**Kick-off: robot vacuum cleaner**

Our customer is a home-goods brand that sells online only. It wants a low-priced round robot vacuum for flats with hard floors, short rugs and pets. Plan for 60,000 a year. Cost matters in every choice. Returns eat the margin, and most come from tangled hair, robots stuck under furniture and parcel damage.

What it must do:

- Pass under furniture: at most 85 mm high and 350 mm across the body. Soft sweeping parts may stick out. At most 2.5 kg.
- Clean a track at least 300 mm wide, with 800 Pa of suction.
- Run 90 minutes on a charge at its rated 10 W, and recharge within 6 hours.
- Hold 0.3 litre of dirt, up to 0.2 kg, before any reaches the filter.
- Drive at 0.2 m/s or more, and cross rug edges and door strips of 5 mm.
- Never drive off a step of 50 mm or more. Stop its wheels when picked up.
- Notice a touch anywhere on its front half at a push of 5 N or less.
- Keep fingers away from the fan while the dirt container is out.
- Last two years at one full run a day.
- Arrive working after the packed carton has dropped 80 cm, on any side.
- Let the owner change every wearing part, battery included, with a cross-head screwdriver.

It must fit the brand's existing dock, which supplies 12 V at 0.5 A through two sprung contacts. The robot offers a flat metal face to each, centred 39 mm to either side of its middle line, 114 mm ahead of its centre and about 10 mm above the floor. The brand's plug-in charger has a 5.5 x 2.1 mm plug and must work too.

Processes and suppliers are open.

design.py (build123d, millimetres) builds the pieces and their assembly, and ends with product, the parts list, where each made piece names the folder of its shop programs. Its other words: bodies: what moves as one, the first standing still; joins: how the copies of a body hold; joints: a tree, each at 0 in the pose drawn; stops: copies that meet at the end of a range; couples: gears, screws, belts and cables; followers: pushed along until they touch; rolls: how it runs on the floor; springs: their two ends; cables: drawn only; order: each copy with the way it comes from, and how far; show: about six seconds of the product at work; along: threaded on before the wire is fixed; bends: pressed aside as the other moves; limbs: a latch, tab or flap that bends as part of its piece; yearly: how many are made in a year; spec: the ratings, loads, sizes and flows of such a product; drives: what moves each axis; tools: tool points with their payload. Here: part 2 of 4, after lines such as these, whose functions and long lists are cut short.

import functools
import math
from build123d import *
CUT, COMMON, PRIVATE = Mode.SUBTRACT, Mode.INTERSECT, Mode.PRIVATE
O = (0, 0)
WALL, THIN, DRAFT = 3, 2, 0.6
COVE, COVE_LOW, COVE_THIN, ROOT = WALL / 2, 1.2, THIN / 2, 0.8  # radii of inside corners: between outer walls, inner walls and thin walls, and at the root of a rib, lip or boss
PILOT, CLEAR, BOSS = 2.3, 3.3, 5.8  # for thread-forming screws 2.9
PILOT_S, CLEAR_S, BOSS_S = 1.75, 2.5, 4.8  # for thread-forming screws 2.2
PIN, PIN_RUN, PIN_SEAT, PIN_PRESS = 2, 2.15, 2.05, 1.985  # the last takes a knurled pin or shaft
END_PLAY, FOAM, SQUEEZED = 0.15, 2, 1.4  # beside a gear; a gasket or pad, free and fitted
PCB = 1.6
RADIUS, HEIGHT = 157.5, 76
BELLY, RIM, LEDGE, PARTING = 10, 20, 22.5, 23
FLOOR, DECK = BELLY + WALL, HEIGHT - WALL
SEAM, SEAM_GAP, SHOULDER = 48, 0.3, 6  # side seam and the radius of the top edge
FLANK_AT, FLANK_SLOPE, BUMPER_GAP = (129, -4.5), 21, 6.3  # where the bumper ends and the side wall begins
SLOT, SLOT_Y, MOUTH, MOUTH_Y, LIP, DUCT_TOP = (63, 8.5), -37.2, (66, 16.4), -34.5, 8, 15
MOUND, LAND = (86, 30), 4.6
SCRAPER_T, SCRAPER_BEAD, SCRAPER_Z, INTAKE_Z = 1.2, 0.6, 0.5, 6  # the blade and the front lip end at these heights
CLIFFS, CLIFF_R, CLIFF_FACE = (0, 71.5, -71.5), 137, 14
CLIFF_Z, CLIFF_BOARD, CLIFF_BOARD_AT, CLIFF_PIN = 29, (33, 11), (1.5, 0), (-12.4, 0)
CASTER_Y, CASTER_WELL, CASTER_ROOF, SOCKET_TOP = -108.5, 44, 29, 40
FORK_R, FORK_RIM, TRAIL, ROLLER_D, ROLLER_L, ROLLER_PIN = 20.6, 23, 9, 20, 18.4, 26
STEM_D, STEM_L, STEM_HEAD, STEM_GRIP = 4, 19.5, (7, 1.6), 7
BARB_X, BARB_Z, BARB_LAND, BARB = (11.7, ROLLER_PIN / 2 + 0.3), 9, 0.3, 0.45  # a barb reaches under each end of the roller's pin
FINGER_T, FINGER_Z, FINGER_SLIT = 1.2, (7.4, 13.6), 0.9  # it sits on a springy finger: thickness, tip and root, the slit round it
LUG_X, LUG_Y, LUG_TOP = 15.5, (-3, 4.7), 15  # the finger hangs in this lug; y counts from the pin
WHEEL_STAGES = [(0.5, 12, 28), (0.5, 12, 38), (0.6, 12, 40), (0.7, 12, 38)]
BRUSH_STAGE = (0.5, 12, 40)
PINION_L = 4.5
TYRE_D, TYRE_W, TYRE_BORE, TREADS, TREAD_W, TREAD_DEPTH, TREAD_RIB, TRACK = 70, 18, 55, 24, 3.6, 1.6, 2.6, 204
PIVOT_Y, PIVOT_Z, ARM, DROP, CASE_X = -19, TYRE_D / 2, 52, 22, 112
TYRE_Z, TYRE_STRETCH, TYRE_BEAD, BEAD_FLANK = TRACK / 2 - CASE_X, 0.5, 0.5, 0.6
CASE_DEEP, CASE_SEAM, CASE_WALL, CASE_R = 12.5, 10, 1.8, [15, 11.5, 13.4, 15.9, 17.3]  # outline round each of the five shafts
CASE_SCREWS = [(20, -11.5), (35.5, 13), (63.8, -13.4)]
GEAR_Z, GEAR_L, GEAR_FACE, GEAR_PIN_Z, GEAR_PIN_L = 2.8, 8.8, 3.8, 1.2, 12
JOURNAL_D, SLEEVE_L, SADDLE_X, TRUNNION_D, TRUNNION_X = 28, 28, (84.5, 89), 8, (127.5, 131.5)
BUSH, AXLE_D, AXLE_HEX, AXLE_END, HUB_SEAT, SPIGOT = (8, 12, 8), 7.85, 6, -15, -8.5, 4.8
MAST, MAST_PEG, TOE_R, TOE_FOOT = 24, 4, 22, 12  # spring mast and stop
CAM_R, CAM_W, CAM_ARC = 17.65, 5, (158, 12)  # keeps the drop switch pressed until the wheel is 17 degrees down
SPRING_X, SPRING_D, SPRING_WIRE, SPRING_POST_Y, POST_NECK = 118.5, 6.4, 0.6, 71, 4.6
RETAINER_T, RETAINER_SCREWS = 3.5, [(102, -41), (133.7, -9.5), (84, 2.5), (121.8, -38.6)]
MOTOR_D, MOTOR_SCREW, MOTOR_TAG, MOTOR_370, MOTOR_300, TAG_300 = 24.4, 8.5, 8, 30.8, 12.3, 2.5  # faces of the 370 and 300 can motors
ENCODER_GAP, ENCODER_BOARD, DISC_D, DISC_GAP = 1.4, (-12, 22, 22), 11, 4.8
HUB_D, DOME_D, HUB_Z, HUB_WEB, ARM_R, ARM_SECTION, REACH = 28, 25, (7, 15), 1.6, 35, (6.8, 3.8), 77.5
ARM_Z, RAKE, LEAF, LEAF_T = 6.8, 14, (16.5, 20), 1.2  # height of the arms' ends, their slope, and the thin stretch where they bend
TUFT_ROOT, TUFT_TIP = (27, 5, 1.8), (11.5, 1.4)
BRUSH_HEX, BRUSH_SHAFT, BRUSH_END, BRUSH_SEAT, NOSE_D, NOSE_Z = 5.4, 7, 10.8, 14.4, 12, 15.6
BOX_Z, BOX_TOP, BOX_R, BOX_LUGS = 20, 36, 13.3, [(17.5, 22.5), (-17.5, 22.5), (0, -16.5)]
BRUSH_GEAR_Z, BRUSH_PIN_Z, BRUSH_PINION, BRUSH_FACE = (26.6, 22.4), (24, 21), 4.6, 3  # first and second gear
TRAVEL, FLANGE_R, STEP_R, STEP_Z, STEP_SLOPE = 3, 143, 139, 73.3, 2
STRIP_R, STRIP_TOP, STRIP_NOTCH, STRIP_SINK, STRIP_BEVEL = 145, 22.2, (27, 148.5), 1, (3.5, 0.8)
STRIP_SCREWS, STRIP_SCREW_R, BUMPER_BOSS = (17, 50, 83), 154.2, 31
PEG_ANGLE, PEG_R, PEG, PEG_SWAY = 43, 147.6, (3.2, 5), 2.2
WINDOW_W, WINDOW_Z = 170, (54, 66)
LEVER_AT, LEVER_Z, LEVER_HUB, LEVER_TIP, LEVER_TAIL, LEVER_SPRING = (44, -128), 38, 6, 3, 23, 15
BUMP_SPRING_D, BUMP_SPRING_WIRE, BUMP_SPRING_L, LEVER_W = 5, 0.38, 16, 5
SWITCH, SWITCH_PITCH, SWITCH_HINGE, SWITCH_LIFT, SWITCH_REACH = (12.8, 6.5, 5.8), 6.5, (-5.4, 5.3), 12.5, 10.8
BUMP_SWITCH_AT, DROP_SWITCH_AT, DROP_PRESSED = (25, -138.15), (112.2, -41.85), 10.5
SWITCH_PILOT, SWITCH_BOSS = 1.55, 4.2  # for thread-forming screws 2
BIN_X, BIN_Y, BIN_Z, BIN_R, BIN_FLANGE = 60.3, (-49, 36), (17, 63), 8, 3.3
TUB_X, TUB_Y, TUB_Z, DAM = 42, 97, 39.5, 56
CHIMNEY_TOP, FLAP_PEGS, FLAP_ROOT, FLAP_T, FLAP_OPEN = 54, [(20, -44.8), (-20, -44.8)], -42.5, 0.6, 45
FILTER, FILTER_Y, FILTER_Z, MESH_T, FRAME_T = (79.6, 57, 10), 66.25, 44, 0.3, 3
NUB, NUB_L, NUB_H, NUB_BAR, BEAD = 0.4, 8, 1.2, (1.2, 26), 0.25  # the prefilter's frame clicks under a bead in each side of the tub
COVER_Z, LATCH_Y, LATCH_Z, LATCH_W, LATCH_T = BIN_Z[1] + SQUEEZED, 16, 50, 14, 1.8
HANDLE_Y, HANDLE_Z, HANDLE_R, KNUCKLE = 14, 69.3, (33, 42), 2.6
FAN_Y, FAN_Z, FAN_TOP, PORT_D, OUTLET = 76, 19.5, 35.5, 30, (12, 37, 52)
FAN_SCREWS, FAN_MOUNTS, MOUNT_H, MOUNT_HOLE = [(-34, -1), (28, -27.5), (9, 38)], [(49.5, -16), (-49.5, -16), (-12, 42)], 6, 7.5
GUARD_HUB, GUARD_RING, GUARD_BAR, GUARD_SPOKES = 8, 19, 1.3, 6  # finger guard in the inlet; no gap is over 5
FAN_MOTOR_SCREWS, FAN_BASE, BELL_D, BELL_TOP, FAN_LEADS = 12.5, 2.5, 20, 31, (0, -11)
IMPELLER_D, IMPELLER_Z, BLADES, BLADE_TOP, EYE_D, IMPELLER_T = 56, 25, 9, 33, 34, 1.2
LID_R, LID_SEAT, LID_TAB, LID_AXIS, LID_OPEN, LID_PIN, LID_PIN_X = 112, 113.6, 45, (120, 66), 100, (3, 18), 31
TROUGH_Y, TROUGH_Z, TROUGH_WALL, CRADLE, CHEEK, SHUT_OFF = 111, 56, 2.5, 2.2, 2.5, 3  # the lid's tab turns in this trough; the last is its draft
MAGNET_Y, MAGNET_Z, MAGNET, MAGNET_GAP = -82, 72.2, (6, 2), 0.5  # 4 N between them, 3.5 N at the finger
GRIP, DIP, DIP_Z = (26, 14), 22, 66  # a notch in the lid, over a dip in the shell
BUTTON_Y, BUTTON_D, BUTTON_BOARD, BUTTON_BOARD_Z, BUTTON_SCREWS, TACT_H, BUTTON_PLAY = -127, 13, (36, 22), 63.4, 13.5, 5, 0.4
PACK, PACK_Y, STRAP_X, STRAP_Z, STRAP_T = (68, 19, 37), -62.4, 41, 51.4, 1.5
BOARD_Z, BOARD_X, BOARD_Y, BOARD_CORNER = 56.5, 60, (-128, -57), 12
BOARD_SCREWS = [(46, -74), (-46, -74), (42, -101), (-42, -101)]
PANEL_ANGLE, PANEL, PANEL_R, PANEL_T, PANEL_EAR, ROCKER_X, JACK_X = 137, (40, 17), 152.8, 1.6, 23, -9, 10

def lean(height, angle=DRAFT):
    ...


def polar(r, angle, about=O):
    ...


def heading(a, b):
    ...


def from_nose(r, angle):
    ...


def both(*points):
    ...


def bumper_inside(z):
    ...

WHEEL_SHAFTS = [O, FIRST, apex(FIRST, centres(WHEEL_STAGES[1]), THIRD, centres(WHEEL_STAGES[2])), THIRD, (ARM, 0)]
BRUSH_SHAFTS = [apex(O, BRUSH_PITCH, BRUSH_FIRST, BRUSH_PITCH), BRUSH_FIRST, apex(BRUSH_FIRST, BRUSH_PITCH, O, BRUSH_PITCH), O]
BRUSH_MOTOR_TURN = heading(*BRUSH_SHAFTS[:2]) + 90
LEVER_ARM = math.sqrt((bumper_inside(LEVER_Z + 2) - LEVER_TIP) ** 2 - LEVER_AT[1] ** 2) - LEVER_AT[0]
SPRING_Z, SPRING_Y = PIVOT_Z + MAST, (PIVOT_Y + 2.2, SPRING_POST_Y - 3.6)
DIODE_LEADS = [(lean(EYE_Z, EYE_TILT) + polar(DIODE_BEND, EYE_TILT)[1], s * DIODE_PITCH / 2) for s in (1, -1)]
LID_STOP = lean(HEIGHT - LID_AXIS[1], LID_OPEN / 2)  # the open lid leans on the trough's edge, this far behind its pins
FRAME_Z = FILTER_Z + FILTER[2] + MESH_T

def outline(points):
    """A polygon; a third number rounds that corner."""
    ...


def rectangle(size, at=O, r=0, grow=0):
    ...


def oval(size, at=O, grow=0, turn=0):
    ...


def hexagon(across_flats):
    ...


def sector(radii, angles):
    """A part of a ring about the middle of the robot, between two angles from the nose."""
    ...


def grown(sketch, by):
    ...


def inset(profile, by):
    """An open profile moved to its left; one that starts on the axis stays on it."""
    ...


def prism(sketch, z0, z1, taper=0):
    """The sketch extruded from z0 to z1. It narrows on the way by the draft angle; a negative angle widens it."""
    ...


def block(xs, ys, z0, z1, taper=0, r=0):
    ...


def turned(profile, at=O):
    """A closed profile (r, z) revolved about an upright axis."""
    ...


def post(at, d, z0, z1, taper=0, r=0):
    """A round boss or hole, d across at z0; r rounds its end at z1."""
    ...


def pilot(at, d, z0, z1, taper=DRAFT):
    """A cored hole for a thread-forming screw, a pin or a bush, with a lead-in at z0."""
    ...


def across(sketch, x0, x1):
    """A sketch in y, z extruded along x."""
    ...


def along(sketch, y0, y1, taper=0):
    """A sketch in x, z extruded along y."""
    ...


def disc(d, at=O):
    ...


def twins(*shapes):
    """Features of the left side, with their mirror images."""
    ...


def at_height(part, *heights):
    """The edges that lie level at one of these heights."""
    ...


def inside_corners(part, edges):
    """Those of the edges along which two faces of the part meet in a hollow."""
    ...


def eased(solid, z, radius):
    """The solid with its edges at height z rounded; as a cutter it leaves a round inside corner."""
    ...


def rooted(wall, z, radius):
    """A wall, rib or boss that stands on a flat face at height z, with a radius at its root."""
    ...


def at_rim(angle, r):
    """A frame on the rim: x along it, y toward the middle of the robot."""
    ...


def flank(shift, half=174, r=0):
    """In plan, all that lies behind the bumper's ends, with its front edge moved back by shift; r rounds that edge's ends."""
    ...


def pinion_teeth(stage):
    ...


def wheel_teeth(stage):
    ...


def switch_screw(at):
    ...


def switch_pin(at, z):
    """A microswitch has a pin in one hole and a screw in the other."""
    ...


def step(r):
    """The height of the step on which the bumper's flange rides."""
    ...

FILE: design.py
def lid_pin_hole():
    return across(disc(LID_PIN[0] - (PIN - PIN_PRESS), LID_AXIS), LID_PIN_X, LID_TAB + 1)


def make_lid():
    axis_y, axis_z = LID_AXIS
    with BuildPart() as tab:  # its edge is round about the hinge, above a flat for the gate
        add([across(disc(2 * (LID_STOP - 0.9), LID_AXIS), -LID_TAB, LID_TAB), block((-LID_TAB, LID_TAB), (LID_R - 20, axis_y), DECK, HEIGHT)])
        add(block((-LID_R, LID_R), (0, axis_y + 7.3), DECK, HEIGHT), mode=COMMON)
    cheek = outline([(axis_y - 7.5, DECK), (axis_y - 3.6, axis_z - 4, 3), (axis_y + 3.6, axis_z - 4, 3), (axis_y + 6, DECK)])
    with BuildPart() as lid:
        add([turned([(0, DECK), (LID_R, DECK), (LID_R, HEIGHT, 1), (0, HEIGHT)]), tab.part, post((0, MAGNET_Y), MAGNET[0] + 3, MAGNET_Z, DECK)])
        for x in LID_PIN_X, LID_TAB - CRADLE - 0.4 - CHEEK:  # two cheeks hold each pin
            add(twins(across(cheek, x, x + CHEEK) & block((x, x + CHEEK), (axis_y - 9, axis_y + 9), DECK, axis_z - 5, DRAFT)))
        add(twins(*[block((x - 0.6, x + 0.6), (y - 8, y + 8), COVER_Z + THIN + 0.1, DECK, -1) for x, y in ((50, -34), (30, 78))]))  # keep the bin on its gaskets
        add([*twins(lid_pin_hole()), post((0, MAGNET_Y), MAGNET[0] + 0.2, MAGNET_Z, MAGNET_Z + MAGNET[1]), prism(rectangle((GRIP[0], 2 * GRIP[1]), (0, -LID_R), 5), DECK, HEIGHT, -5)], mode=CUT)
    return lid.part


def make_start_button():
    """Its origin lies on the tactile switch."""
    top, r = HEIGHT - BUTTON_BOARD_Z - PCB - TACT_H, BUTTON_D / 2
    under = top - WALL - BUTTON_PLAY
    with BuildPart() as button:
        add(turned([(0, 0), (1.5, 0), (1.6, top - 1.8), (r - 1.6, top - 1.8), (r - 1.5, under - 1.2), (r + 1.5, under - 1.2), (r + 1.5, under), (r, under), (r, top, 0.8), (0, top)]))
    return button.part


def make_switch_panel():
    with BuildPart() as panel:
        add([prism(rectangle((2 * PANEL_EAR, PANEL[1])), -PANEL_T, 0, DRAFT), prism(rectangle(PANEL, grow=-0.1), 0, 3, 1)])
        add(prism(rectangle(PANEL, r=2.5, grow=-1.5), 0, 3, -1), mode=CUT)
        add(prism(rectangle((13.5, 8.5), (ROCKER_X, 0)), -PANEL_T, 0), mode=CUT)  # cut-out of a 15 x 10.5 rocker switch
        add(post((JACK_X, 0), 8.2, -PANEL_T, 0), mode=CUT)  # M8 neck of a 5.5 x 2.1 jack
    return panel.part


def make_battery_strap():
    with BuildPart() as strap:
        add(prism(oval((2 * STRAP_X + 12, 12)), 0, STRAP_T))
        add([post(at, CLEAR_S, 0, STRAP_T) for at in both((STRAP_X, 0))], mode=CUT)
    return strap.part


def make_battery_pad():
    with BuildPart() as pad:
        add(prism(rectangle((60, 11), r=1), 0, FOAM))
    return pad.part


# ---------------------------------------------------------------- bumper


def strip_screws():
    return both(*[from_nose(STRIP_SCREW_R, a) for a in STRIP_SCREWS])


def bumper_ring(inner, outer):
    """A cone that follows the bumper's wall, between two distances from its inner face."""
    return turned([(bumper_inside(z) + d, z) for d, z in ((inner, 40), (outer, 40), (outer, 69), (inner, 69))])


def window_cut(grow=0, taper=DRAFT):
    """The infrared window, seen from the front; it widens toward the inside."""
    return along(rectangle((WINDOW_W, WINDOW_Z[1] - WINDOW_Z[0]), (0, sum(WINDOW_Z) / 2), 5, grow), -RADIUS - 1, -110, -taper)


def make_bumper():
    crown = bumper_inside(HEIGHT)
    with BuildPart() as bumper:
        add(turned([(RADIUS, STRIP_TOP), (crown + WALL, HEIGHT, SHOULDER), (FLANGE_R, HEIGHT, 1), (FLANGE_R, step(FLANGE_R) + 0.25), (crown, step(crown) + 0.25, 1.5), (RADIUS - WALL, STRIP_TOP)]))
        add([post(at, BOSS_S, STRIP_TOP, BUMPER_BOSS, -DRAFT) for at in strip_screws()])
        add(prism(flank(-BUMPER_GAP), STRIP_TOP, HEIGHT, -DRAFT), mode=CUT)
        add(window_cut(), mode=CUT)
        add([pilot(at, PILOT_S, STRIP_TOP, BUMPER_BOSS - 1.8) for at in strip_screws()], mode=CUT)
    return bumper.part


def make_bumper_window():
    with BuildPart() as flange:
        add(bumper_ring(-1.3, 0))
        add(window_cut(1.8, 1), mode=COMMON)
    with BuildPart() as pane:
        add(bumper_ring(-0.5, WALL - 0.3))
        add(window_cut(-0.15), mode=COMMON)
        add(flange.part)
        add(window_cut(-1.9) & bumper_ring(-2, WALL - 2.1), mode=CUT)
    return pane.part


def make_bumper_strip():
    half, depth = STRIP_NOTCH[0] / 2, STRIP_NOTCH[1] - STRIP_R
    with BuildPart() as strip:
        add(turned([(STRIP_R, RIM, 0.6), (RADIUS - STRIP_BEVEL[0], RIM, 4), (RADIUS, RIM + STRIP_BEVEL[1], 0.5), (RADIUS, STRIP_TOP), (STRIP_R, STRIP_TOP)]))
        add(prism(flank(-BUMPER_GAP), RIM, STRIP_TOP), mode=CUT)
        notch = outline([(-half + 1.5, 0, 2), (half - 1.5, 0, 2), (half + 3, depth + 3), (-half - 3, depth + 3)])
        add([at_rim(a, STRIP_NOTCH[1]) * prism(notch, RIM, STRIP_TOP) for a in CLIFFS], mode=CUT)  # the cliff sensors look past it
        add([prism(rectangle(PEG, at, 1), STRIP_TOP - 1, LEDGE + WALL, DRAFT) for at in both(from_nose(PEG_R, PEG_ANGLE))])
        add([hole for at in strip_screws() for hole in (post(at, CLEAR_S, RIM, STRIP_TOP), post(at, 4.6, RIM, RIM + STRIP_SINK))], mode=CUT)
    return strip.part


def make_bumper_lever():
    """The same on both faces, so that it serves either side."""
    with BuildPart() as lever:
        add(prism(outline([(-LEVER_TAIL, -1.6), (0, -LEVER_W / 2), (LEVER_ARM, -LEVER_W / 2), (LEVER_ARM, LEVER_W / 2), (0, LEVER_W / 2), (-LEVER_TAIL, 1.6)]), -2, 2))
        add([post((LEVER_ARM, 0), 2 * LEVER_TIP, -2, 2), post((-LEVER_TAIL, 0), LEVER_W, -2, 2), post(O, 8.6, -LEVER_HUB / 2, LEVER_HUB / 2)])
        add(along(disc(BUMP_SPRING_D - 1.3, (LEVER_SPRING, 0)), 0, LEVER_W / 2 + 3))  # the spring sits on this peg
        add(post(O, POST_NECK + 0.25, -LEVER_HUB, LEVER_HUB), mode=CUT)
        add([block((6, LEVER_ARM), (-1.1, 1.1), s * 2, s * 0.8, 3, r=0.8) for s in (1, -1)], mode=CUT)
    return lever.part


def coil(outer, wire, length):
    with BuildPart() as spring:
        add(post(O, outer, 0, length))
        add(post(O, outer - 2 * wire, 0, length), mode=CUT)
    return spring.part


def make_bumper_spring():
    return coil(BUMP_SPRING_D, BUMP_SPRING_WIRE, BUMP_SPRING_L)


# ---------------------------------------------------------------- caster


def barb_windows():
    """The steel that forms the barbs comes down through these, beside the seats that carry the load."""
    return twins(block(BARB_X, (-TRAIL - PIN_SEAT / 2, -TRAIL + PIN_SEAT / 2), BARB_Z, LUG_TOP, -SHUT_OFF))


def make_caster_fork():
    skin = [(0, 5), (13.5, 5, 11), (FORK_R - 0.3, 10, 5), (FORK_R, FORK_RIM)]
    axle, half, swing = ROLLER_D / 2, ROLLER_L / 2 + 0.5, ROLLER_D / 2 + 0.9
    (inner, outer), (tip, root), nose = BARB_X, FINGER_Z, PIN / 2 - BARB - TRAIL

    def face(z):  # of a finger: it leans with its window
        return PIN_SEAT / 2 + lean(z - BARB_Z, SHUT_OFF) - TRAIL

    def pocket(t):
        with BuildPart() as room:
            add(across(outline([(-30, 0), (swing + t - TRAIL + 0.2, 0), (swing + t - TRAIL, axle + swing + t, swing + t - 0.2), (-30, axle + swing + t)]), -20, 20))
            add(block((-half - t, half + t), (-31, 10), axle, FORK_RIM + 1, 1) + block((-half - t, half + t), (-31, 10), axle, 0, -1), mode=COMMON)
            fillet([e for e in room.edges() if abs(e.center().X) > 1 and e.center().Y > -29 and e.center().Z > 1], ROOT + t)
        return room.part

    with BuildPart() as band:  # a skid that slides up an edge ahead of the roller
        add(across(outline([(0, 2), (7.5, 2, 3), (18.5, 6, 1), (18.6, 10), (0, 10)]), -6, 6))
        add(along(outline([(-4, 2), (4, 2), (4.7, 2.7), (4.9, 11), (-4.9, 11), (-4.7, 2.7)]), 0, 19.5), mode=COMMON)
    with BuildPart() as core:  # keeps the skid's walls thin
        add(block((-3.1, 3.1), (5.6, 16.4), 13, 2, 1))
        add(across(outline([(4, 3.3), (18, 7.7), (18, 14), (4, 14)]), -5, 5), mode=COMMON)
        fillet(core.edges(), ROOT)
    with BuildPart() as hollow:
        add(turned([*inset(skin, 1.8)[:3], (FORK_R - 1.8, CASTER_ROOF + 1), (0, CASTER_ROOF + 1)]))
        add(pocket(1.7), mode=CUT)
        fillet(hollow.edges(Select.NEW), ROOT)
        add(post(O, 7.8, CASTER_ROOF + 1, 4, -1), mode=CUT)  # leaves the stem's boss
        fillet(hollow.edges(Select.NEW), ROOT - 0.1)
        add(twins(block((half, LUG_X), [y - TRAIL for y in LUG_Y], LUG_TOP, 4, -1)), mode=CUT)
    with BuildPart() as finger:
        barb = [(face(BARB_Z), BARB_Z), (nose, BARB_Z), (nose, BARB_Z - BARB_LAND), (face(BARB_Z) + 0.1, tip)]
        add(across(outline([*barb, (face(tip) + FINGER_T, tip), (face(root) + FINGER_T, root), (face(root), root)]), half, LUG_X))
        add(block(BARB_X, (-TRAIL - 1, 0), root, tip, DRAFT), mode=COMMON)
    with BuildPart() as fork:
        add([turned([*skin, (0, FORK_RIM)]), post(O, 12, FORK_RIM - 2, CASTER_ROOF - 0.1)])
        add(band.part)
        add([hollow.part, core.part], mode=CUT)
        add(pocket(0), mode=CUT)
        add(pilot(O, STEM_D - 0.08, CASTER_ROOF - 0.1, SOCKET_TOP + 0.4 - STEM_L, 0), mode=CUT)
        add(across(disc(PIN_SEAT, (-TRAIL, axle)), -outer, outer), mode=CUT)
        side = [(PIN_SEAT / 2, axle), (PIN_SEAT / 2, BARB_Z), (3.2, 3)]  # the pin snaps in from below
        add(across(outline([(s * u - TRAIL, z) for s in (-1, 1) for u, z in side[::-s]]), -outer, outer), mode=CUT)
        add(barb_windows(), mode=CUT)
        add(twins(block((inner - FINGER_SLIT, outer + FINGER_SLIT), (nose - 0.3, face(root) + FINGER_T + FINGER_SLIT), root, 0, -DRAFT)), mode=CUT)
        add(twins(finger.part))
    return fork.part


def make_caster_roller():
    r, end = ROLLER_D / 2, ROLLER_L / 2
    with BuildPart() as roller:
        with BuildSketch(Plane.XZ):
            with BuildLine():
                ThreePointArc((r - 1.2, -end), (r, 0), (r - 1.2, end))
                Polyline((r - 1.2, end), (0, end), (0, -end), (r - 1.2, -end))
            make_face()
        revolve(axis=Axis.Z)
        add([turned([(2.7, s * end), (r - 2.8, s * end), (r - 3, s), (2.9, s)]) for s in (1, -1)], mode=CUT)
        add([post(O, PIN_RUN, 0, s * end, -DRAFT) for s in (1, -1)], mode=CUT)
    return roller.part


def make_caster_stem():
    r, (head, high) = STEM_D / 2, STEM_HEAD
    with BuildPart() as stem:
        add(turned([(0, -STEM_L), (r - 0.4, -STEM_L), (r, 0.6 - STEM_L), (r, 0), (head / 2, 0), (head / 2, high, 0.5), (0, high)]))
    return stem.part


# ---------------------------------------------------------------- wheel modules


def handed(part, side):
    with BuildPart() as piece:
        add(part if side > 0 else part.mirror(Plane.XZ))
    return piece.part


def case_plan(grow=0):
    with BuildSketch() as plan:
        for at, r in zip(WHEEL_SHAFTS, CASE_R):
            with Locations(at):
                Circle(r + grow)
    return plan.sketch


@functools.cache
def case_outline():
    """The gearcase with its screw lugs and the flat pad behind the axle."""
    with BuildSketch() as plan:
        add(case_plan())
        with Locations(*CASE_SCREWS[:2]):
            Circle(3)
        add(outline([(ARM + 3, -17.8, 0.8), (ARM + 16, -17.8, 2), (ARM + 16, -3), (ARM + 3, -3)]))
    return plan.sketch


def mast_plate():
    return outline([(-6, 12), (6, 12), (3.4, MAST + 3.6, 3), (-3.4, MAST + 3.6, 3)])

@functools.cache
def gearcase():
    shoulder = SADDLE_X[1] + 0.3 - CASE_X
    toe = [polar(12, 180 + DROP), polar(TOE_R, 180 + DROP), (polar(TOE_R, 180 + DROP)[0], -TOE_FOOT), (-7, -TOE_FOOT)]
    with BuildSketch() as cam:
        SlotArc(Edge.make_circle(CAM_R - CAM_W / 2, start_angle=CAM_ARC[0], end_angle=sum(CAM_ARC)), CAM_W)
    with BuildPart() as case:
        add(prism(case_outline(), 0, CASE_SEAM, DRAFT))
        add([prism(mast_plate(), 0, 3), post((0, MAST), MAST_PEG, CASE_SEAM, 2, -DRAFT)])  # the spring hooks over this peg
        add([prism(outline(toe), 0, 6, DRAFT), prism(cam.sketch, 0, 6, DRAFT)])  # stop of the hanging arm, and cam for the drop switch
        add([post(at, 2 * (r - CASE_WALL), CASE_SEAM, THIN, DRAFT, COVE_THIN) for at, r in zip(WHEEL_SHAFTS, CASE_R)], mode=CUT)
        add([post(at, 5, THIN, GEAR_Z - END_PLAY) for at in WHEEL_SHAFTS[1:4]])

        # The sleeve round the motor is the arm's inner journal
        add(turned([(0, 0), (CASE_R[0], 0), (CASE_R[0] - lean(-shoulder), shoulder), (JOURNAL_D / 2, shoulder), (JOURNAL_D / 2 - 0.1, -SLEEVE_L), (0, -SLEEVE_L)]))
        add(eased(post(O, MOTOR_D + 0.3, 0, -SLEEVE_L, -DRAFT), 0, ROOT), mode=CUT)  # less than the radius of the motor's can
        add([post(O, 6.2, 0, THIN), *[post((0, s * MOTOR_SCREW), 3.3, 0, THIN) for s in (1, -1)]], mode=CUT)

        add(rooted(post((ARM, 0), BUSH[1] + 4.4, 0, -BUSH[2], 1), 0, COVE_THIN))
        add([pilot((ARM, 0), BUSH[1] + 0.04, -BUSH[2], 0, 0.52), post((ARM, 0), BUSH[0] + 1.9, 0, THIN)], mode=CUT)
        add([pilot(at, PIN_SEAT, GEAR_Z - END_PLAY, GEAR_PIN_Z, 0) for at in WHEEL_SHAFTS[1:4]], mode=CUT)
        add([pilot(at, PILOT_S, CASE_SEAM, THIN) for at in CASE_SCREWS], mode=CUT)
    return case.part


@functools.cache
def gearcase_cover():
    face, gear_top = CASE_DEEP + THIN, GEAR_Z + GEAR_L + END_PLAY
    with BuildPart() as cover:
        add([prism(case_outline(), CASE_SEAM, face, DRAFT), prism(mast_plate(), CASE_SEAM, CASE_SEAM + THIN)])
        add(prism(case_plan(-CASE_WALL - 0.15), CASE_SEAM - 1.5, CASE_SEAM))  # a lip that locates it and keeps hair out
        add(prism(case_plan(-CASE_WALL - 1.1), CASE_SEAM - 1.5, CASE_DEEP, 1.5), mode=CUT)
        add([*[post(at, 5, gear_top, CASE_DEEP) for at in WHEEL_SHAFTS[1:4]], post((ARM, 0), 9, gear_top, CASE_DEEP)])
        add(turned([(0, gear_top), (SPIGOT / 2, gear_top), (SPIGOT / 2 - 0.05, 8), (SPIGOT / 2 - 0.5, 7.5), (0, 7.5)], (ARM, 0)))  # outer bearing of the axle, greased like the gears
        add([post(O, 12, face, TRUNNION_X[0] - 0.3 - CASE_X), post(O, TRUNNION_D, face, TRUNNION_X[1] + 0.5 - CASE_X, DRAFT)])
        add([post(O, 4, TRUNNION_X[1] + 0.5 - CASE_X, face, 1), post((ARM, 0), 2.2, face, 9.5, 1)], mode=CUT)
        add([pilot(at, PIN_SEAT, gear_top, GEAR_PIN_Z + GEAR_PIN_L + 0.2, 0) for at in WHEEL_SHAFTS[1:4]], mode=CUT)
        add([hole for at in CASE_SCREWS for hole in (post(at, CLEAR_S, CASE_SEAM, face, -1), post(at, 4.4, face - 0.9, face))], mode=CUT)
    return cover.part


def make_left_gearcase():
    return handed(gearcase(), 1)


def make_right_gearcase():
    return handed(gearcase(), -1)


def make_left_gearcase_cover():
    return handed(gearcase_cover(), 1)


def make_right_gearcase_cover():
    return handed(gearcase_cover(), -1)


def retainer_bearings():
    return [across(disc(d + 0.3, (PIVOT_Y, PIVOT_Z)), xs[0] - 3, xs[1] + 3) for d, xs in ((JOURNAL_D, SADDLE_X), (TRUNNION_D, TRUNNION_X))]


@functools.cache
def retainer():
    """Closes both bearings of a wheel arm, stops it when it hangs, and carries the drop switch."""
    (a, b), (c, d), top = SADDLE_X, TRUNNION_X, PIVOT_Z + RETAINER_T
    frame = [(80, 6, 2), (80, -1.5), (a, -1.5), (a, -39.6, 1), (95, -39.6), (98, -45.5, 1), (126, -45.5, 2), (d, -38), (d, -13), (137.3, -13, 2), (137.3, -6, 2), (c, -6, 1),
             (c, -35.2), (119.6, -35.2), (118.8, -37), (109, -37), (107, -34.6), (b, -34.6), (b, 6, 1)]
    with BuildPart() as piece:
        add(prism(outline(frame), PIVOT_Z, top, DRAFT))
        for xs, bore in (SADDLE_X, JOURNAL_D), (TRUNNION_X, TRUNNION_D):
            with BuildPart(mode=PRIVATE) as arch:
                add(across(disc(bore + 2 * RETAINER_T + 0.3, (PIVOT_Y, PIVOT_Z)), *xs))
                add(block(xs, (PIVOT_Y - 20, PIVOT_Y + 20), PIVOT_Z, top + 20, DRAFT), mode=COMMON)
            add(arch.part)
        add(retainer_bearings(), mode=CUT)
        add([switch_pin(DROP_SWITCH_AT, top), post(switch_screw(DROP_SWITCH_AT), SWITCH_BOSS, PIVOT_Z, PIVOT_Z - 1)])
        add(pilot(switch_screw(DROP_SWITCH_AT), SWITCH_PILOT, top, PIVOT_Z - 1), mode=CUT)
        add([post(at, CLEAR, PIVOT_Z, top, -DRAFT) for at in RETAINER_SCREWS], mode=CUT)
    return piece.part


def make_left_retainer():
    return retainer()


def make_right_retainer():
    with BuildPart() as piece:
        add(retainer().mirror(Plane.YZ))
    return piece.part


def make_suspension_spring():
    """Its hooks go round the arm's peg and the chassis post; drawn as a plain tube between them."""
    return coil(SPRING_D, SPRING_WIRE, SPRING_Y[1] - SPRING_Y[0])


def make_motor_pinion():
    with BuildPart() as pinion:
        add(prism(pinion_teeth(BRUSH_STAGE), 0, PINION_L))
        add(pilot(O, PIN_PRESS, 0, PINION_L, 0), mode=CUT)
    return pinion.part


def double_gear(wheel, pinion, face, length):
    """A wheel with the next stage's pinion on it; the web is cored from the pinion's side."""
    web, hub = wheel[0] * (wheel[2] / 2 - 4.5), pinion[0] * (pinion[1] / 2 + 2)
    with BuildPart() as gear:
        add(prism(wheel_teeth(wheel), 0, face))
        if web - hub > 1.5:
            add(turned([(hub, face), (hub + 0.2, 1.8), (web - 0.2, 1.8), (web, face)]), mode=CUT)
        add(prism(pinion_teeth(pinion), face, length))
        add(pilot(O, PIN_RUN, 0, length, 0), mode=CUT)
    return gear.part


def make_first_gear():
    return double_gear(*WHEEL_STAGES[0:2], GEAR_FACE, GEAR_L)


def make_second_gear():
    return double_gear(*WHEEL_STAGES[1:3], GEAR_FACE, GEAR_L)


def make_third_gear():
    return double_gear(*WHEEL_STAGES[2:4], GEAR_FACE, GEAR_L)


def make_axle_gear():
    back, front = GEAR_Z + GEAR_FACE + 0.6, GEAR_Z + GEAR_L
    with BuildPart() as gear:
        add(prism(wheel_teeth(WHEEL_STAGES[3]), back, front))
        add(turned([(5, back), (5.2, front - 2.2), (10, front - 2.2), (10.2, back)]), mode=CUT)
        add(turned([(0, back), (4.7, back), (4.6, END_PLAY), (AXLE_D / 2, END_PLAY), (AXLE_D / 2, HUB_SEAT + 0.9), (AXLE_D / 2 - 0.4, HUB_SEAT), (0, HUB_SEAT)]))
        add(prism(hexagon(AXLE_HEX), HUB_SEAT, AXLE_END, DRAFT))
        add([post(O, SPIGOT + 0.2, front, -5, DRAFT), pilot(O, PILOT, AXLE_END, -5)], mode=CUT)
    return gear.part


def make_wheel_hub():
    """The tyre is stretched over its rim, and a bead bites into it."""
    r, half = TYRE_BORE / 2 + TYRE_STRETCH, TYRE_W / 2 - 0.4
    with BuildPart() as hub:
        add(turned([(0, AXLE_END - THIN), (r - 2.2, AXLE_END - THIN, COVE_THIN), (r - 2.1, TYRE_Z - half), (r - 0.1, TYRE_Z - half), (r, TYRE_Z - BEAD_FLANK), (r + TYRE_BEAD, TYRE_Z), (r, TYRE_Z + BEAD_FLANK),
                    (r - 0.1, TYRE_Z + half), (r - 1.9, TYRE_Z + half), (r - 2.1, AXLE_END, COVE_THIN), (5.6, AXLE_END, COVE_THIN), (5.5, HUB_SEAT - 0.1), (0, HUB_SEAT - 0.1)]))
        add([Rotation(0, 0, 30 + 60 * k) * block((5, r - 1), (-0.6, 0.6), TYRE_Z, AXLE_END - 0.5, -1) for k in range(6)])
        add(turned([(3.4, AXLE_END - THIN), (3.5, AXLE_END - 3.5), (5, AXLE_END - 3.5), (5.6, AXLE_END - THIN)]))  # guards the screw's head
        fillet(inside_corners(hub, at_height(hub, AXLE_END - THIN)), 0.5)
        add([prism(hexagon(AXLE_HEX + 0.1), HUB_SEAT, AXLE_END, DRAFT), post(O, CLEAR, AXLE_END - THIN, AXLE_END)], mode=CUT)
    return hub.part


def make_tyre():
    r, half = TYRE_D / 2, TYRE_W / 2
    with BuildPart() as tyre:
        add(turned([(TYRE_BORE / 2, -half), (r - 0.15, -half, 0.8), (r, -TREAD_RIB / 2), (r, TREAD_RIB / 2), (r - 0.15, half, 0.8), (TYRE_BORE / 2, half)]))
        notch = outline([(r - TREAD_DEPTH, -TREAD_W / 2 + 0.3), (r + 1, -TREAD_W / 2 - 0.2), (r + 1, TREAD_W / 2 + 0.2), (r - TREAD_DEPTH, TREAD_W / 2 - 0.3)])
        notches = [prism(notch, s * TREAD_RIB / 2, s * (half + 1), -DRAFT) for s in (1, -1)]
        add([Rotation(0, 0, 360 * (k + 0.5) / TREADS) * n for k in range(TREADS) for n in notches], mode=CUT)
    return tyre.part


# ---------------------------------------------------------------- side brushes


def box_plan(r):
    return grown(outline(BRUSH_SHAFTS), r)


def box_flange():
    with BuildSketch() as plan:
        add(box_plan(BOX_R))
        for lug in BOX_LUGS:
            add(oval((13, 7.2), polar(2.9, heading(lug, (0, 7)), lug), turn=heading(lug, (0, 7))))
    return plan.sketch


def make_brush_case():
    """The same on both sides."""
    floor = BOX_Z + THIN
    with BuildPart() as case:
        add([prism(box_flange(), BOX_TOP, BOX_TOP - THIN, 1.5), prism(box_plan(BOX_R - 0.3), BOX_TOP - THIN, BOX_Z, 1), post(O, NOSE_D, BOX_Z, NOSE_Z, 1)])
        add(prism(box_plan(BOX_R - 2.1), BOX_TOP, floor, DRAFT), mode=CUT)
        add([post(at, 4.6, z - 0.1, floor, -1) for at, z in zip(BRUSH_SHAFTS[1:], BRUSH_GEAR_Z)] + [post(O, 10, floor, floor + 0.4)])
        add([pilot(at, PIN_SEAT, z - 0.1, foot, 0) for at, z, foot in zip(BRUSH_SHAFTS[1:], BRUSH_GEAR_Z, BRUSH_PIN_Z)], mode=CUT)
        add([pilot(O, BRUSH_SHAFT + 0.28, floor + 0.4, NOSE_Z), *[post(at, CLEAR, BOX_TOP - THIN, BOX_TOP) for at in BOX_LUGS]], mode=CUT)
    return case.part


def make_brush_case_cover():
    """Carries the motor."""
    tops = [z + BRUSH_PINION + BRUSH_FACE + 0.2 for z in BRUSH_GEAR_Z]
    screws = [polar(s * MOTOR_SCREW, BRUSH_MOTOR_TURN, BRUSH_SHAFTS[0]) for s in (1, -1)]
    with BuildPart() as cover:
        add(prism(box_plan(BOX_R - 2.2), BOX_TOP - 1.2, BOX_TOP))
        add(prism(box_plan(BOX_R - 3.2), BOX_TOP - 1.2, BOX_TOP), mode=CUT)
        add([post(at, 5.6, BOX_TOP - 1.2, BOX_TOP) for at in screws], mode=CUT)
        add(prism(box_flange(), BOX_TOP, BOX_TOP + THIN))
        add([post(at, 4.3, z, BOX_TOP, -DRAFT) for at, z in zip(BRUSH_SHAFTS[1:], tops)])
        add([post(O, 4.2, 26.2, BOX_TOP, -DRAFT), post(O, 2.8, 26.2, 23.4)])  # upper bearing of the brush shaft
        add([pilot(at, PIN_SEAT, z, foot + GEAR_PIN_L + 0.2, 0) for at, z, foot in zip(BRUSH_SHAFTS[1:], tops, BRUSH_PIN_Z)], mode=CUT)
        add([post(at, d, BOX_TOP, BOX_TOP + THIN) for at, d in ((BRUSH_SHAFTS[0], 6.2), *[(at, 2.3) for at in screws], *[(at, CLEAR) for at in BOX_LUGS])], mode=CUT)
    return cover.part


def make_brush_gear():
    return double_gear(BRUSH_STAGE, BRUSH_STAGE, BRUSH_FACE, BRUSH_FACE + BRUSH_PINION)


def make_brush_shaft():
    under, r = BOX_Z + THIN + 0.5, BRUSH_SHAFT / 2
    with BuildPart() as shaft:
        add(prism(wheel_teeth(BRUSH_STAGE), under, under + 3.5))
        add(turned([(0, under), (r, under), (r, BRUSH_SEAT + 0.4), (r - 0.3, BRUSH_SEAT), (0, BRUSH_SEAT)]))
        add(prism(hexagon(BRUSH_HEX), BRUSH_SEAT, BRUSH_END, DRAFT))
        add([post(O, 3, under + 3.5, 17, DRAFT), pilot(O, PILOT_S, BRUSH_END, 17)], mode=CUT)
    return shaft.part


def make_felt_washer():
    with BuildPart() as washer:
        add(post(O, 13.4, 0, 1))
        add(post(O, BRUSH_SHAFT + 0.1, 0, 1), mode=CUT)
    return washer.part


def rake(r):
    """The height of the middle of a brush's arm, at this radius."""
    return ARM_Z + lean(ARM_R - r, RAKE)


def raked(radii, wide, high):
    """A bar that slopes with the arm, with upright ends."""
    return along(outline([(r, rake(r) + s * high / 2) for s in (-1, 1) for r in radii[::-s]]), -wide / 2, wide / 2)


def tuft_root():
    start, wide, high = TUFT_ROOT
    return raked((start, ARM_R + 0.6), wide, high)


def make_side_brush():
    r, dome, (low, top), (wide, high) = HUB_D / 2, DOME_D / 2, HUB_Z, ARM_SECTION
    side = [(9, wide / 2 + 0.8), (r, wide / 2 + 0.8), (LEAF[0] + 1, wide / 2, 5), (ARM_R + 2, wide / 2)]
    plan = outline([(x - ARM_R, s * y, *corner) for s in (-1, 1) for x, y, *corner in side[::-s]])
    slope = Location((ARM_R, 0, ARM_Z), (0, RAKE, 0))
    with BuildPart() as arm:
        add([slope * prism(plan, 0, s * high / 2, 6) for s in (1, -1)])
        add([slope * block([x - ARM_R for x in LEAF], (-wide, wide), s * LEAF_T / 2, s * high, -35) for s in (1, -1)], mode=CUT)  # it bends up here, over a sill
        add([tuft_root(), block((ARM_R, REACH), (-wide, wide), 0, top)], mode=CUT)
    with BuildPart() as brush:
        add(turned([(0, low), (7.5, low, 8), (dome - 0.1, low + 2.6, 1.2), (dome, rake(r)), (r, rake(r)), (r - 0.1, top), (0, top)]))
        add([Rotation(0, 0, 120 * k) * arm.part for k in range(3)])
        add(turned([(0, BRUSH_SEAT - 0.1), (5, BRUSH_SEAT - 0.1), (5.2, low + 2, 0.8), (dome - 2.1, low + 3.6, 0.8), (dome - 1.9, rake(r) + 1.6), (r - 1.8, rake(r) + 1.6), (r - 1.7, top + 1), (0, top + 1)]), mode=CUT)
        add(prism(hexagon(BRUSH_HEX + 0.1), BRUSH_SEAT, BRUSH_END, DRAFT), mode=CUT)
        add([turned([(0, low), (3.8, low), (3, low + 0.8), (2.9, BRUSH_END - HUB_WEB), (0, BRUSH_END - HUB_WEB)]), post(O, CLEAR_S, low, BRUSH_END)], mode=CUT)
    return brush.part


def make_bristle_tuft():
    """Nylon bristles, fused at the root. Straight, they would end 4.5 below the floor; they lie bent on it. Drawn as five locks."""
    (_, wide, high), start = TUFT_ROOT, ARM_R + 0.6
    bend = TUFT_TIP[1] / 2 - rake(REACH)
    slit = lambda k: outline([(ARM_R + 9 + 5 * (k % 2), 1.3 * (k - 1.5)), *[(REACH + 1, TUFT_TIP[0] / 5 * (k - 1.5) + s * 0.2) for s in (-1, 1)]])

    def section(t):
        r = start + t * (REACH - start)
        return Plane.YZ.offset(r) * rectangle((wide + t * (TUFT_TIP[0] - wide), high + t * (TUFT_TIP[1] - high)), (0, rake(r) + bend * t**2 * (3 - t) / 2))

    with BuildPart() as tuft:
        loft([section(t) for t in (0, 0.5, 1)])
        add(tuft_root())
        add([prism(slit(k), -1, 2 * ARM_Z) for k in range(4)], mode=CUT)
    return tuft.part


# ---------------------------------------------------------------- bin and filter


def tub_plan(grow):
    return rectangle((2 * BIN_X, BIN_Y[1] - BIN_Y[0]), (0, sum(BIN_Y) / 2), BIN_R, grow)


def bin_plan(grow):
    """The dust tub with the filter tub behind it."""
    x, tub, r = BIN_X + grow, TUB_X + grow, BIN_R + grow
    half = [(x, BIN_Y[0] - grow, r), (x, BIN_Y[1] + grow, r), (tub, BIN_Y[1] + grow, 1), (tub, TUB_Y + grow, r)]
    return outline([*half, *[(-a, b, c) for a, b, c in half[::-1]]])


def filter_plan(grow):
    return rectangle(FILTER, (0, FILTER_Y), BIN_R - THIN, grow)


def make_dust_bin():
    (low, top), ledge = BIN_Z, FILTER_Z - SQUEEZED
    wall = lambda z: FILTER[0] / 2 + 0.2 + lean(z - ledge, 1)
    catch = FRAME_Z + NUB_H
    bead = outline([(wall(catch) + 0.5, catch - 0.5), (wall(catch + 0.3) - BEAD, catch + 0.3), (wall(catch + 0.8) - BEAD, catch + 0.8), (wall(catch) + 0.5, catch + 3.5)])
    with BuildPart() as tub:
        add(eased(prism(tub_plan(0), low, top, -1), low, COVE_THIN + THIN))
        add(eased(block((-TUB_X, TUB_X), (BIN_Y[1] - 10, TUB_Y), TUB_Z, top, -1, r=BIN_R), TUB_Z, THIN))
        fillet(inside_corners(tub, tub.edges()), COVE_THIN)
        add(prism(bin_plan(BIN_FLANGE), top - THIN, top))
        fillet(inside_corners(tub, at_height(tub, top - THIN)), COVE_THIN)
        add(twins(*[block((BIN_X, BIN_X + BIN_FLANGE), (y - 0.8, y + 0.8), top - THIN, LATCH_Z, DRAFT) for y in (LATCH_Y + 3.6 * (k - 1.5) for k in range(4))]))  # the latches catch under these
        add(eased(prism(tub_plan(-THIN), low + THIN, top, -1), low + THIN, COVE_THIN), mode=CUT)
        add([eased(prism(filter_plan(0.2), ledge, top, -1), ledge, ROOT), eased(prism(filter_plan(-3.2), TUB_Z + THIN, FILTER_Z), TUB_Z + THIN, ROOT)], mode=CUT)  # the filter's gasket lies on this ledge
        add(block((1.8 - TUB_X, TUB_X - 1.8), (BIN_Y[1] - 5, BIN_Y[1] + 10), DAM, top, -1), mode=CUT)  # air passes over the dam
        add(post((0, FAN_Y), PORT_D, TUB_Z, TUB_Z + THIN), mode=CUT)
        add(twins(along(bead, FILTER_Y - NUB_L, FILTER_Y + NUB_L)))

        # The chimney stands over the suction slot, and carries the flap
        add(prism(rectangle(SLOT, (0, SLOT_Y), 4, THIN), low + 1, CHIMNEY_TOP, DRAFT))
        fillet(inside_corners(tub, at_height(tub, low + THIN)), COVE_THIN)
        add([block((x - 1.9, x + 1.9), (BIN_Y[0] + 1, SLOT_Y - 5), CHIMNEY_TOP, low + 1.5, -DRAFT) for x, _ in FLAP_PEGS])
        add([turned([(0, CHIMNEY_TOP), (1.1, CHIMNEY_TOP), (1.1, CHIMNEY_TOP + 2.6), (0.7, CHIMNEY_TOP + 3.2), (0, CHIMNEY_TOP + 3.2)], at) for at in FLAP_PEGS])
        add(prism(rectangle(SLOT, (0, SLOT_Y), 4), low, CHIMNEY_TOP, DRAFT), mode=CUT)
    return tub.part


def make_inlet_flap():
    front, back = FLAP_PEGS[0][1] - 2.3, SLOT_Y + SLOT[1] / 2 + 2.5
    leaf, bead = CHIMNEY_TOP + FLAP_T, CHIMNEY_TOP + 2.2
    with BuildPart() as flap:
        add([block((-SLOT[0] / 2 - 2.5, SLOT[0] / 2 + 2.5), (front, back), CHIMNEY_TOP, leaf, r=2), block((-SLOT[0] / 2, SLOT[0] / 2), (front, FLAP_ROOT), leaf, bead, 3, r=1)])
        add([post(at, 2.1, CHIMNEY_TOP, bead) for at in FLAP_PEGS], mode=CUT)
    return flap.part


def latch_windows():
    """The steel that forms the latches' barbs passes through the cover here, and leaves each latch two springy legs."""
    x = BIN_X + BIN_FLANGE
    low, top = LATCH_Z - 0.05, COVER_Z + THIN
    shut_off = lean(top - low, 3)
    with BuildPart() as window:
        add(along(outline([(x - 1.05, low), (x + LATCH_T + 0.5, low), (x + LATCH_T + 0.5 + shut_off, top), (x - 1.05 - shut_off, top)]), 0, 2 * LATCH_Y))
        add(block((x - 5, x + 5), (LATCH_Y - LATCH_W / 2 - 0.1, LATCH_Y + LATCH_W / 2 + 0.1), low, top, -3), mode=COMMON)
    return twins(window.part)


def make_bin_cover():
    top, x = COVER_Z + THIN, BIN_X + BIN_FLANGE + 0.2
    tip, catch, span = LATCH_Z - 2.5, LATCH_Z - 0.05, (LATCH_Y - 11, LATCH_Y + 11)
    lug = outline([(HANDLE_Y - 4, top), (HANDLE_Y + 4, top), (HANDLE_Y + KNUCKLE, HANDLE_Z + KNUCKLE, 2.2), (HANDLE_Y - KNUCKLE, HANDLE_Z + KNUCKLE, 2.2)])
    with BuildPart() as latch:  # 5 N at its tip frees it
        add(along(outline([(x - 2, top), (x - 2, COVER_Z), (x, COVER_Z, ROOT), (x + lean(COVER_Z - tip), tip), (x + LATCH_T - lean(COVER_Z - tip), tip), (x + LATCH_T, COVER_Z), (x + LATCH_T, top)]), *span))
        add([block((x - 3, x + 3), span, COVER_Z, top), block((x - 3, x + 3), span, COVER_Z, tip - 1, DRAFT)], mode=COMMON)
    with BuildPart() as cover:
        add(prism(bin_plan(-1.9), COVER_Z, COVER_Z - 5, DRAFT))  # lip
        add(prism(bin_plan(-3.6), COVER_Z, COVER_Z - 5, -DRAFT), mode=CUT)
        add(prism(bin_plan(BIN_FLANGE), COVER_Z, top))
        fillet(inside_corners(cover, at_height(cover, COVER_Z)), ROOT)
        add(twins(latch.part))
        add(twins(along(outline([(x + 0.5, catch), (x - 1.05, catch), (x - 1.05, catch - 0.5), (x + 0.5, tip)]), LATCH_Y - LATCH_W / 2, LATCH_Y + LATCH_W / 2)))
        add(latch_windows(), mode=CUT)
        add(twins(rooted(block((TUB_X - 17.5, TUB_X - 16.2), (SLOT_Y + 9, TUB_Y - 2.6), FRAME_Z + FRAME_T, COVER_Z, -1), COVER_Z, THIN / 4)))  # stiffen it, and hold the filter down
        add([block((u - 0.7, u + 0.7), (v - 1.8, v + 2), CHIMNEY_TOP + 3.6, COVER_Z, -DRAFT) for u, v in FLAP_PEGS])  # keep the flap on its pegs
        add(twins(across(lug, HANDLE_R[0] - 4.3, HANDLE_R[0] - 0.3)))
        add(twins(across(disc(PIN_PRESS, (HANDLE_Y, HANDLE_Z)), HANDLE_R[0] - 5, HANDLE_R[0])), mode=CUT)
    return cover.part


def make_bin_handle():
    inner, outer = HANDLE_R
    rest = HANDLE_Z - COVER_Z - THIN
    with BuildPart() as handle:
        add(prism(sector(HANDLE_R, (-88, 88)), -1.5, 1.5))
        add(twins(across(disc(2 * KNUCKLE), inner, outer)))
        add([post((0, -(inner + outer) / 2), 3.5, 0, s * rest, 5) for s in (1, -1)])  # it lies on one of these, so that a finger gets under it
        add(across(disc(PIN_RUN), -outer, outer), mode=CUT)
    return handle.part


def make_mesh_frame():
    """It keeps the filter in the tub when that is tipped out."""
    edge, (bar, span) = FILTER[0] / 2, NUB_BAR
    with BuildPart() as frame:
        add(prism(rectangle(FILTER, r=BIN_R - THIN), 0, FRAME_T))
        with BuildSketch():
            with GridLocations(25, 26, 3, 2):
                RectangleRounded(22.4, 23.4, 3)
            with Locations(*both((edge - bar - 0.5, 0))):  # these slots make each end a spring
                SlotOverall(span, 1, rotation=90)
        extrude(amount=FRAME_T, mode=CUT)
        add(twins(along(outline([(edge - 0.5, 0), (edge + NUB, 0), (edge + NUB, NUB_H - 0.05), (edge - 0.5, NUB_H + NUB + 0.45)]), -NUB_L / 2, NUB_L / 2)))
        add(block((-9, 9), (-0.9, 0.9), FRAME_T, FRAME_T + 6, 1, r=0.8))  # pull tab
    return frame.part


def make_filter_mesh():
    with BuildPart() as mesh:
        add(prism(rectangle(FILTER, r=BIN_R - THIN), 0, MESH_T))
    return mesh.part


def gasket(outer, inner, thickness):
    with BuildPart() as ring:
        add(prism(outer, 0, thickness))
        add(prism(inner, 0, thickness), mode=CUT)
    return ring.part


def make_cover_gasket():
    return gasket(bin_plan(1.3), bin_plan(ROOT - 1.9), FOAM)


def make_filter_gasket():
    return gasket(filter_plan(0.2 - ROOT), filter_plan(-3.2), FOAM)


def make_inlet_gasket():
    return gasket(oval(SLOT, grow=LAND - 0.3), oval(SLOT, grow=SCRAPER_T), 3)


def make_fan_gasket():
    return gasket(disc(PORT_D + 8), disc(PORT_D + 1), 3)


# ---------------------------------------------------------------- fan


def volute(grow, beyond=0):
    """Three quarter circles that widen toward the outlet."""
    tongue, side, end = OUTLET
    with BuildSketch() as plan:
        with BuildLine():
            start = math.degrees(math.acos((tongue - grow) / (31 + grow)))
            first = CenterArc((0, -1), 31 + grow, start, 180 - start)
            CenterArc((2, -1), 33 + grow, 180, 90)
            last = CenterArc((2, 1), side - 2 + grow, 270, 90)
            Polyline(last @ 1, (side + grow, end + beyond), (tongue - grow, end + beyond), first @ 0)
        make_face()
    return plan.sketch


def fan_motor_screws():
    return [polar(FAN_MOTOR_SCREWS, 90 + 120 * k) for k in range(3)]


def make_fan_housing():
    with BuildPart() as housing:
        add([prism(volute(THIN), FAN_Z, FAN_TOP, DRAFT), *[post(at, BOSS_S + 0.4, FAN_Z, FAN_TOP, DRAFT) for at in FAN_SCREWS]])
        add(eased(prism(volute(0, 5), FAN_TOP, FAN_Z + THIN, DRAFT), FAN_Z + THIN, COVE_THIN), mode=CUT)
        add([pilot(at, PILOT_S, FAN_TOP, FAN_Z + THIN) for at in FAN_SCREWS], mode=CUT)
        add([post(at, d, FAN_Z, FAN_Z + THIN) for at, d in (*[(at, 2.3) for at in fan_motor_screws()], (O, 8.2))], mode=CUT)
        add(prism(oval((8, 4), FAN_LEADS, turn=45), FAN_Z, FAN_Z + THIN), mode=CUT)
    return housing.part


def make_fan_cover():
    top = FAN_TOP + THIN
    with BuildPart() as cover:
        add(prism(volute(-0.2, -1), FAN_TOP - 1, FAN_TOP))  # lip
        add(prism(volute(-1.3, 5), FAN_TOP - 1, FAN_TOP), mode=CUT)
        add([prism(volute(THIN), FAN_TOP, top), *[post(at, BOSS_S + 1.2, FAN_TOP, top) for at in FAN_SCREWS]])
        add([prism(oval((24 + MOUNT_HOLE + 6, MOUNT_HOLE + 6), polar(12, heading(at, O), at), turn=heading(at, O)), FAN_TOP, top) for at in FAN_MOUNTS])
        add(block((OUTLET[0] - THIN + 0.1, OUTLET[1] + THIN - 0.1), (OUTLET[2] - 2.2, OUTLET[2] - 0.4), top, SEAM - 0.3, DRAFT))  # closes the exhaust wall above the outlet
        add([post(at, d, FAN_TOP, top) for at, d in ((O, PORT_D), *[(at, CLEAR_S) for at in FAN_SCREWS], *[(at, MOUNT_HOLE) for at in FAN_MOUNTS])], mode=CUT)
        with BuildSketch(Plane.XY.offset(FAN_TOP)):  # finger guard
            Circle((GUARD_RING + GUARD_BAR) / 2)
            Circle((GUARD_RING - GUARD_BAR) / 2, mode=CUT)
            Circle(GUARD_HUB / 2)
            with PolarLocations(PORT_D / 4 + 1, GUARD_SPOKES):
                Rectangle(PORT_D / 2, GUARD_BAR)
        extrude(amount=THIN)
    return cover.part


def make_impeller():
    r, bell, plate = IMPELLER_D / 2, BELL_D / 2 + 0.06, IMPELLER_Z + IMPELLER_T
    with BuildPart() as impeller:
        add(turned([(bell + 0.3, IMPELLER_Z), (r + 1, IMPELLER_Z), (r + 1, plate), (bell + 1.4, plate, 2), (bell + 1.2, BELL_TOP + IMPELLER_T, 2), (0, BELL_TOP + IMPELLER_T),
                    (0, BELL_TOP), (bell, BELL_TOP, IMPELLER_T / 2), (bell + 0.055, IMPELLER_Z + 0.5)]))
        with BuildSketch(mode=PRIVATE) as blade:  # leans back against the turn
            SlotArc(Edge.make_three_point_arc(polar(16, 0), polar(21.5, -22), polar(r - 0.8, -40)), IMPELLER_T)
        one = prism(blade.sketch, plate - 0.2, BLADE_TOP, 1)
        add([Rotation(0, 0, 360 * k / BLADES) * one for k in range(BLADES)])
        fillet(inside_corners(impeller, at_height(impeller, plate)), IMPELLER_T / 2)
        add(post(O, IMPELLER_D, IMPELLER_Z - 1, BLADE_TOP + 1), mode=COMMON)  # the roots run out at the plate's edge
    return impeller.part


def make_impeller_shroud():
    r, eye = IMPELLER_D / 2, EYE_D / 2
    with BuildPart() as shroud:  # its rim centres it on the blades' tips
        add(turned([(eye, 0), (r - 0.1, 0), (r - 0.1, -0.7), (r + 0.9, -0.7), (r + 0.9, IMPELLER_T), (eye + 1.2, IMPELLER_T), (eye + 1.1, 2), (eye, 2)]))
    return shroud.part


# ---------------------------------------------------------------- boards


def board(plan, holes):
    with BuildPart() as bare:
        add(prism(plan, 0, PCB))
        add([post(at, d, 0, PCB) for at, d in holes], mode=CUT)
    return bare.part


MAIN_PLAN = [(-BOARD_X, BOARD_Y[1]), (-BOARD_X, BOARD_Y[0] + BOARD_CORNER), (BOARD_CORNER - BOARD_X, BOARD_Y[0]),
             (BOARD_X - BOARD_CORNER, BOARD_Y[0]), (BOARD_X, BOARD_Y[0] + BOARD_CORNER), (BOARD_X, BOARD_Y[1])]
MAIN_HOLES = [(at, 3.2) for at in BOARD_SCREWS]
CLIFF_HOLES = [(O, 2.4), (CLIFF_PIN, 2)]
BUTTON_HOLES = [(at, 2.4) for at in both((BUTTON_SCREWS, 0))]
ENCODER_PLAN = [(x, s * y) for s, order in ((-1, 1), (1, -1)) for x, y in [(ENCODER_BOARD[0], 5), (-6, 11), (ENCODER_BOARD[1], 11)][::order]]
ENCODER_HOLES = [(O, 6.6)]


def make_main_board():
    return board(outline(MAIN_PLAN), MAIN_HOLES)


def make_cliff_board():
    return board(rectangle(CLIFF_BOARD, CLIFF_BOARD_AT), CLIFF_HOLES + [(at, 0.9) for at in both(*DIODE_LEADS)])

def make_button_board():
    return board(rectangle(BUTTON_BOARD), BUTTON_HOLES)


def make_encoder_board():
    return board(outline(ENCODER_PLAN), ENCODER_HOLES + [(at, 2) for at in both((MOTOR_TAG, 0))])


# ---------------------------------------------------------------- bought parts


def make_screw(d, length, head, high, tapping=True):
    """Pan head with a cross recess."""
    r, point = d / 2, 0.8 * d if tapping else 0.12 * d
    with BuildPart() as screw:
        add(turned([(0, -length), (0.2 * r if tapping else r - point, -length), (r, point - length), (r, 0), (head / 2, 0), (head / 2, high, 0.55 * high), (0, high)]))
        add([Rotation(0, 0, a) * along(outline([(-0.3 * head, high), (0, 0.3 * high), (0.3 * head, high)]), -0.06 * head, 0.06 * head) for a in (0, 90)], mode=CUT)
    return screw.part


def make_pin(length, d=PIN):
    """The knurl of the hinge pins is not drawn."""
    with BuildPart() as pin:
        add(post(O, d, 0, length))
        chamfer(pin.edges().filter_by(GeomType.CIRCLE), 0.2)
    return pin.part


def make_ring(bore, outer, length):
    """Washer, bush or magnet."""
    with BuildPart() as ring:
        add(post(O, outer, 0, length))
        if bore:
            add(post(O, bore, 0, length), mode=CUT)
    return ring.part


def make_can_motor(length, tag, thread):
    """The face lies on z = 0, the shaft points to +z."""
    r = MOTOR_D / 2
    with BuildPart() as motor:
        add(turned([(1.02, 1.2), (3, 1.2), (3, 0), (r, 0, 0.9), (r, 2.5 - length), (r - 0.5, 2.5 - length), (r - 0.5, -length), (3, -length), (3, -length - 1.2), (1.02, -length - 1.2)]))
        add([block((x - 0.2, x + 0.2), (-0.85, 0.85), -length, -length - tag) for x in (MOTOR_TAG, -MOTOR_TAG)])
        add([post(at, thread, 0, -4) for at in both((MOTOR_SCREW, 0))], mode=CUT)
    return motor.part


def make_motor_shaft(back):
    """The knurl under the pinion is not drawn."""
    with BuildPart() as shaft:
        add(post(O, PIN, -back, 8))
        chamfer(shaft.edges().filter_by(GeomType.CIRCLE), 0.2)
    return shaft.part


def make_fan_stator():
    """Driver base, bearing tube and wound stator."""
    base = FAN_Z + THIN
    with BuildPart() as stator:
        add(turned([(1.02, FAN_Z), (4, FAN_Z), (4, base), (16, base), (16, base + FAN_BASE), (4, base + FAN_BASE), (4, 25.2), (8.3, 25.2), (8.3, 29.6), (1.02, 29.6)]))
        add([post(at, 2, base, base + FAN_BASE) for at in fan_motor_screws()], mode=CUT)
    return stator.part


def make_fan_rotor():
    r = BELL_D / 2
    with BuildPart() as rotor:
        add(turned([(0, FAN_Z + 0.5), (1, FAN_Z + 0.5), (1, 29.8), (r - 1.4, 29.8), (r - 1.4, 24.6), (r, 24.6), (r, BELL_TOP, 0.6), (0, BELL_TOP)]))
    return rotor.part


def make_fan_mount():
    bore, waist, rim = POST_NECK / 2 + 0.05, MOUNT_HOLE / 2, MOUNT_HOLE / 2 + 1.5
    with BuildPart() as mount:
        add(turned([(bore, 0), (rim, 0, 0.6), (rim, 2), (waist, 2), (waist, 4), (rim, 4), (rim, MOUNT_H, 0.6), (bore, MOUNT_H)]))
    return mount.part


def make_battery():
    """Two 18650 cells, one above the other, with their protection board, in a sleeve."""
    with BuildPart() as pack:
        add(across(rectangle(PACK[1:], (0, PACK[2] / 2), 8), -PACK[0] / 2, PACK[0] / 2))
    return pack.part


def make_hepa_filter():
    long, wide, high = FILTER
    folds = 25
    pitch = (long - 6) / folds
    zigzag = [(3 - long / 2 + pitch * k / 2, 0.6 + (high - 1.8) * (k % 2)) for k in range(2 * folds + 1)]
    with BuildPart() as element:
        add(along(outline([*zigzag, *[(x, z + 1) for x, z in zigzag[::-1]]]), 2.5 - wide / 2, wide / 2 - 2.5))
        add(prism(rectangle(FILTER, r=BIN_R - THIN, grow=-1), 0, high), mode=COMMON)
        add(gasket(rectangle(FILTER, r=BIN_R - THIN), rectangle(FILTER, r=BIN_R - THIN, grow=-3.2), high))
    return element.part


def make_switch_case():
    """The origin lies between the two mounting holes, the lever toward +y."""
    long, high, thick = SWITCH
    with BuildPart() as case:
        add(block((-long / 2, long / 2), (-1.5, high - 1.5), -thick / 2, thick / 2, r=0.4))
        add([block((x - 0.25, x + 0.25), (-5, -1.5), -0.6, 0.6) for x in (-5.08, 0, 5.08)])
        add([post(at, 2.1, -thick, thick) for at in both((SWITCH_PITCH / 2, 0))], mode=CUT)
        add([post(SWITCH_HINGE, 1.3, -1.7, 1.7), block((-2.75, -0.25), (2.2, high), -0.85, 0.85)], mode=CUT)
    return case.part


def make_switch_lever():
    """With the plunger under it; the origin is its hinge."""
    with BuildPart() as lever:
        add([post(O, 1.2, -1.6, 1.6), block((0, SWITCH_REACH), (-0.15, 0.15), -1.6, 1.6), block((3.2, 4.4), (-2.1, 0), -0.7, 0.7)])
    return lever.part
